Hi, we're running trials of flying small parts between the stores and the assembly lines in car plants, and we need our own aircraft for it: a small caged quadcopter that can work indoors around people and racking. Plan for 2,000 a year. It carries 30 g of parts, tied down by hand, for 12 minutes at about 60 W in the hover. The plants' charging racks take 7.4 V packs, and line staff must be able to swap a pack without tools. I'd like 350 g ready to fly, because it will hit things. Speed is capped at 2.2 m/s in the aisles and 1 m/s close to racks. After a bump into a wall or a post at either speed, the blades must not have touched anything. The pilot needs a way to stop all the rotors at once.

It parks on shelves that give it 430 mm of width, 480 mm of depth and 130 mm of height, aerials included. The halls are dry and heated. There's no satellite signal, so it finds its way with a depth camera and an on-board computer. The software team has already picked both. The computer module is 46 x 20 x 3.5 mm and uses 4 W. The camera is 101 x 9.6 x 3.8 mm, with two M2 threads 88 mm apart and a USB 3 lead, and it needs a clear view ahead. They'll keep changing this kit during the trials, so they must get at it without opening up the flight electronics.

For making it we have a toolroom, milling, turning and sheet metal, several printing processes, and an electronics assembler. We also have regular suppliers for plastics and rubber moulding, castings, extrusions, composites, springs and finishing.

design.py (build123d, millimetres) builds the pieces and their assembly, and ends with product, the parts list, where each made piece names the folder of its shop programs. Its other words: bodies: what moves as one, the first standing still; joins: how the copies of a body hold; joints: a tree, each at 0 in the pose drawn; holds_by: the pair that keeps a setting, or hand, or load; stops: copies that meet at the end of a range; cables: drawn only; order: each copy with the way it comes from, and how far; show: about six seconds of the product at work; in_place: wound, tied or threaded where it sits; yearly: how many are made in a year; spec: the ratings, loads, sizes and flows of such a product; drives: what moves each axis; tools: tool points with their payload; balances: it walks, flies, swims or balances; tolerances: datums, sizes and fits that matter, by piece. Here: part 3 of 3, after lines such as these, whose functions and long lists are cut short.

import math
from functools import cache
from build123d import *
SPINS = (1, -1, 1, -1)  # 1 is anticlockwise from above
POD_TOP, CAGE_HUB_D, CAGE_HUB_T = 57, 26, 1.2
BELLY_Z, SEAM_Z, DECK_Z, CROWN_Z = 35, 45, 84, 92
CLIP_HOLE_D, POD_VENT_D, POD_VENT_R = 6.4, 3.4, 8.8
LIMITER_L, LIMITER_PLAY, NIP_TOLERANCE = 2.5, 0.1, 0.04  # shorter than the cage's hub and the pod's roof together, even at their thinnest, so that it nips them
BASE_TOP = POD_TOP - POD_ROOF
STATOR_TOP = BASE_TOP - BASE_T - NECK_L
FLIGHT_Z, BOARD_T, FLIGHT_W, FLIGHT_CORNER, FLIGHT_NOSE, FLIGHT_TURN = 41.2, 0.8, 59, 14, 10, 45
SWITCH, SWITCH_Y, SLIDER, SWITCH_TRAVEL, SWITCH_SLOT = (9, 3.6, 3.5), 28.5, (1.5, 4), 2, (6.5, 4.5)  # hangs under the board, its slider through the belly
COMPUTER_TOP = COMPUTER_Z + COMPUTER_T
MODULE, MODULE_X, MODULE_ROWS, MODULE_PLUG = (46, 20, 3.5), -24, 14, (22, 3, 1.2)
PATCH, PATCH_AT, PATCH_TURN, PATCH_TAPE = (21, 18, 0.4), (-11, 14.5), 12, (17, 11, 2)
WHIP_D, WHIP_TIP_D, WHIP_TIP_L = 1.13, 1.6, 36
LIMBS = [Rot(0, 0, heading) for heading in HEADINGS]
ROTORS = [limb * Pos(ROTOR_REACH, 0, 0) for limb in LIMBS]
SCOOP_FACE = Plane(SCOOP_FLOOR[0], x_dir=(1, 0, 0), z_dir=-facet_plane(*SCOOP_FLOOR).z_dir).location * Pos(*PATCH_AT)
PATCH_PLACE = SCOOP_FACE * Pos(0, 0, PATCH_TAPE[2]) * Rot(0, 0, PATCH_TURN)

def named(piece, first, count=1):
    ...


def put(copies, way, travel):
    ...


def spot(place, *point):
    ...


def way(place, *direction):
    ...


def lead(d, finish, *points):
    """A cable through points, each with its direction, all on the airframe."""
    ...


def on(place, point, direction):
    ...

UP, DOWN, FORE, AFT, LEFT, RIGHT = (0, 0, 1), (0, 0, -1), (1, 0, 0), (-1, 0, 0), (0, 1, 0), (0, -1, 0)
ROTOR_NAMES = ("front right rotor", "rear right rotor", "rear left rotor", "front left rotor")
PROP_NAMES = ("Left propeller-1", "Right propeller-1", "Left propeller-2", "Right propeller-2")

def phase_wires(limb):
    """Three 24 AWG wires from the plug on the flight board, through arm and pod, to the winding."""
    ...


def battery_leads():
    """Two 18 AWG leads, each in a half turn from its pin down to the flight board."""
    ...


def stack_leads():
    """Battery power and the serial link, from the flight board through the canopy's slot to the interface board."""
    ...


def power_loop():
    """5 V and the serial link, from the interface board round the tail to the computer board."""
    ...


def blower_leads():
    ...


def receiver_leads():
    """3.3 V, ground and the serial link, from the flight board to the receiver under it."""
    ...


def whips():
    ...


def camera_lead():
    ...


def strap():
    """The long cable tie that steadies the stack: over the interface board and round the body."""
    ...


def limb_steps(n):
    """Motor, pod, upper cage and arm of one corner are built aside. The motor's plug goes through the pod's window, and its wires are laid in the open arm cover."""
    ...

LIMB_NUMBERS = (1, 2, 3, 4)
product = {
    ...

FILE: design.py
    "joints": [*[{"name": name, "type": "hinge", "on": "airframe", "moves": name, "at": spot(at, 0, 0, STATOR_TOP), "axis": [0, 0, spin]} for name, at, spin in zip(ROTOR_NAMES, ROTORS, SPINS)],
               {"name": "power switch", "type": "slide", "on": "airframe", "moves": "power switch", "at": [SWITCH_TRAVEL / 2, SWITCH_Y, FLIGHT_Z - SWITCH[2]], "axis": list(FORE),
                "range": [-SWITCH_TRAVEL, 0], "holds_by": ["Power switch-1", "Switch slider-1"]}],
    "stops": [{"joint": "power switch", "at": end, "between": ["Switch slider-1", "Power switch-1"]} for end in (-SWITCH_TRAVEL, 0)],
    # 5.3 mN m an ampere: 4.1 A for good, and 5 A at the driver's limit. Hover takes 7,100 rpm and 12 mN m; 9,500 rpm take 21 mN m and lift 1.8 times the weight.
    "drives": [{"joint": name, "by": [f"Stator core-{n}", f"Magnet ring-{n}"], "rated": 0.02, "peak": 0.024, "speed": 57000, "brake": False} for n, name in zip(LIMB_NUMBERS, ROTOR_NAMES)],
    # The aircraft has no hook or tray: what it can lift to spare is strapped to the bracket
    "tools": [{"on": "Stack bracket-1", "at": [0, 0, DECK_Z], "payload_kg": 0.03}],
    "balances": True,

    # 7.4 V, 8 A in hover, 21 A for seconds: battery with its 20 A fuse and protection, XT30 plug, two 18 AWG leads, J1 of the flight board.
    # The slide switch in the belly works the transistor Q1, through which everything is fed, and which charges the polymer capacitors at 3 A.
    # Each motor, 2.7 A in hover and 5 A at the peak: its own controller (U2 to U5) with a bridge of six 4 milliohm transistors and a shunt, socket J2 to J5 (6.5 A),
    # three 24 AWG wires. All four are wired alike; each controller's DIR pin is strapped by SPINS, and each has its own data and fault line.
    # The flight board loses 1.5 W in hover and 2.5 W at the rated torque, some 20 and 35 K; the air passes from the belly's vents to those in the deck.
    # Stop: DRVOFF of all four controllers is pulled up, and only the running processor holds it low. It lets go on the pilot's cut switch,
    # on loss of the link, or when its watchdog resets it. The slide switch cuts everything.
    # 3.3 V, 0.1 A: step-down converter on the flight board, for processor, gyro, barometer, lamp and, through J6 and its lead, the receiver with its two whips.
    # 7.4 V, 1 A, fused at 2 A: J7 and the four stack leads to the interface board, whose 3 A converter gives 5 V.
    # 5 V, 1.3 A: blower (0.1 A, two wires) and, by the loop at the tail, the computer board with its module (0.8 A), the depth camera (0.3 A, USB 3 lead)
    # and the boom's compass and lamps (3.3 V, soldered lands). The status lamp on the flight board lights the lamp cover through the light pipe.
    # The motors have no brakes and no encoders.
    # The three coaxial leads end in snap-on plugs on receiver and module, and the strap is a cable tie and no lead
    "cables": [
        *battery_leads(), *[wire for limb in LIMBS for wire in phase_wires(limb)], *stack_leads(), *power_loop(), *blower_leads(), *receiver_leads(), *whips(), camera_lead(), strap(),
        lead(WHIP_D, "black rubber", on(PATCH_PLACE, (4, 1, PATCH[2] + 0.6), (1, -0.3, 0)), ((8, -28.5, 80), (1, 0.2, 0.5)), ((17, -11, 97), (0.3, 0.4, 1)), ((23.4, -6, 112.2), (-0.1, 0.6, 1)),
             ((19.8, -0.4, 116.6), (-1, 1, -0.2)), ((15, 3, 108), (-0.4, -0.3, -1)), ((MODULE_X + MODULE[0] / 2 - 1, 8, COMPUTER_TOP + 2.9), AFT)),
    ],
    # Leads are laid in as their pieces go on, each with its plug. The battery plug comes soldered to the flight board by its leads, and is laid in the tray last.
    # A basket comes moulded on its hoop. It is offered up, and each of its eight nodes is then pinched shut on its foot
    "order": [
        {"put": ["Chassis-1"]},
        put("Receiver tape-1", UP, 20), put("Receiver-1", UP, 20),
        {"group": "flight board", "steps": [{"put": ["Flight board-1"]}, put([*named("Motor socket", 1, 4), *named("Lead socket", 1, 2)], UP, 6), put(["Power switch-1", "Switch slider-1"], DOWN, 6),
                                            *[put([f"Grommet-{n}", f"Grommet sleeve-{n}"], UP, 6) for n in LIMB_NUMBERS]]},
        put("@flight board", UP, 20), put(named("Board screw", 1, 4), UP, 20),
        put("Lead plug-1", AFT, 4), put("Lead plug-2", RIGHT, 4),
        *[step for n in LIMB_NUMBERS for step in (limb_steps(n), put(f"@limb {n}", UP, 60), put(named("Arm screw", 3 * n - 2, 2), DOWN, 25))],
        *[put(f"Motor plug-{n}", way(LIMBS[n - 1], 1, 0, 0), 4) for n in LIMB_NUMBERS],
        put("Battery tray-1", UP, 40), put(["Battery plug-1", *named("Plug pin", 1, 2)], UP, 20), put("Plug clamp-1", UP, 15), put(named("Clamp screw", 1, 2), UP, 15),
        {"group": "canopy", "steps": [{"put": ["Canopy-1"]}, put("Light pipe-1", UP, 55), put("Lamp cover-1", UP, 12), put(named("Lamp screw", 1, 2), UP, 12)]},
        put("@canopy", UP, 60), put(named("Case screw", 1, 4), DOWN, 30),
        put(list(PROP_NAMES), DOWN, 15), put(named("Propeller screw", 1, 8), DOWN, 15),
        *[step for n in LIMB_NUMBERS for step in ({"group": f"basket {n}", "steps": [{"put": [f"Rim hoop-{n}"]}, put(f"Basket-{n}", DOWN, 40)]}, put(f"@basket {n}", DOWN, 40))],
        put(named("Basket screw", 1, 4), DOWN, 40), put(named("Rim link", 1, 4), UP, 45),
        {"group": "bracket", "steps": [{"put": ["Stack bracket-1"]}, put(named("Bracket insert", 1, 4), UP, 8)]}, put("@bracket", UP, 15), put(named("Bracket screw", 1, 2), UP, 15),
        {"group": "interface", "steps": [{"put": ["Interface board-1"]}, put(["Lead socket-3", "Blower socket-1"], UP, 6)]}, put("@interface", UP, 15),
        put(named("Standoff", 1, 4), UP, 15), put("Lead plug-3", RIGHT, 8),
        {"group": "computer", "steps": [
            {"put": ["Computer board-1"]}, put(["Power socket-1", "Computer module-1", "Boom board-1", *named("Blower spacer", 1, 2)], UP, 10), put("USB socket-1", DOWN, 6),
            put("Heat sink-1", UP, 12), put(["Blower case-1", "Blower impeller-1"], UP, 12), put(named("Blower screw", 1, 2), UP, 15)]},
        put("@computer", UP, 20), put(named("Stack screw", 1, 4), UP, 20), put("Power plug-1", AFT, 8), put("USB plug-1", RIGHT, 8), put("Blower plug-1", RIGHT, 8),
        put("Antenna tape-1", way(SCOOP_FACE, 0, 0, 1), 25), put("Flat antenna-1", way(SCOOP_FACE, 0, 0, 1), 25),
        {"group": "camera", "steps": [{"put": ["Camera bar-1"]}, put("Depth camera-1", FORE, 10), put(named("Camera screw", 1, 2), AFT, 12)]}, put("@camera", UP, 45),
        put(named("Whip tip", 1, 2), AFT, 20), {"put": [*named("Whip tie", 1, 3), *named("Lead tie", 1, 3), *named("Bar tie", 1, 2), *named("Camera tie", 1, 2), "Strap head-1"], "in_place": "tied"},
        {"put": ["Battery-1", "Pull ribbon-1"], "path": [[-140, 0, 0], [0, 0, 70]]},
        {"group": "hatch", "steps": [{"put": ["Battery hatch-1"]}, put(named("Pack pad", 1, 2), FORE, 15)]}, {"put": ["@hatch"], "path": [[-13, 0, 0], [0, 0, 7], [-70, 0, 0]]},
    ],
    "show": [{"move": {name: 540 for name in ROTOR_NAMES}, "seconds": 2}, {"light": True, "move": {name: 3600 for name in ROTOR_NAMES}, "seconds": 4, "steady": True}],
    # The limiters nip the cage's hub and the pod's roof, so the moulds are set to these two thicknesses at the first article.
    "tolerances": {piece: {"datums": [[0, POD_VENT_R / 2, seat]], "features": [{"at": [0, POD_VENT_R / 2, face], "place": NIP_TOLERANCE}]}
                   for piece, seat, face in (("Upper cage", POD_TOP, POD_TOP + CAGE_HUB_T), ("Motor pod", POD_TOP, BASE_TOP))},
    "spec": {"grams": 350, "size": [None, 384, 112], "volts": 7.4, "watts": 60, "run_hours": 0.2},
}
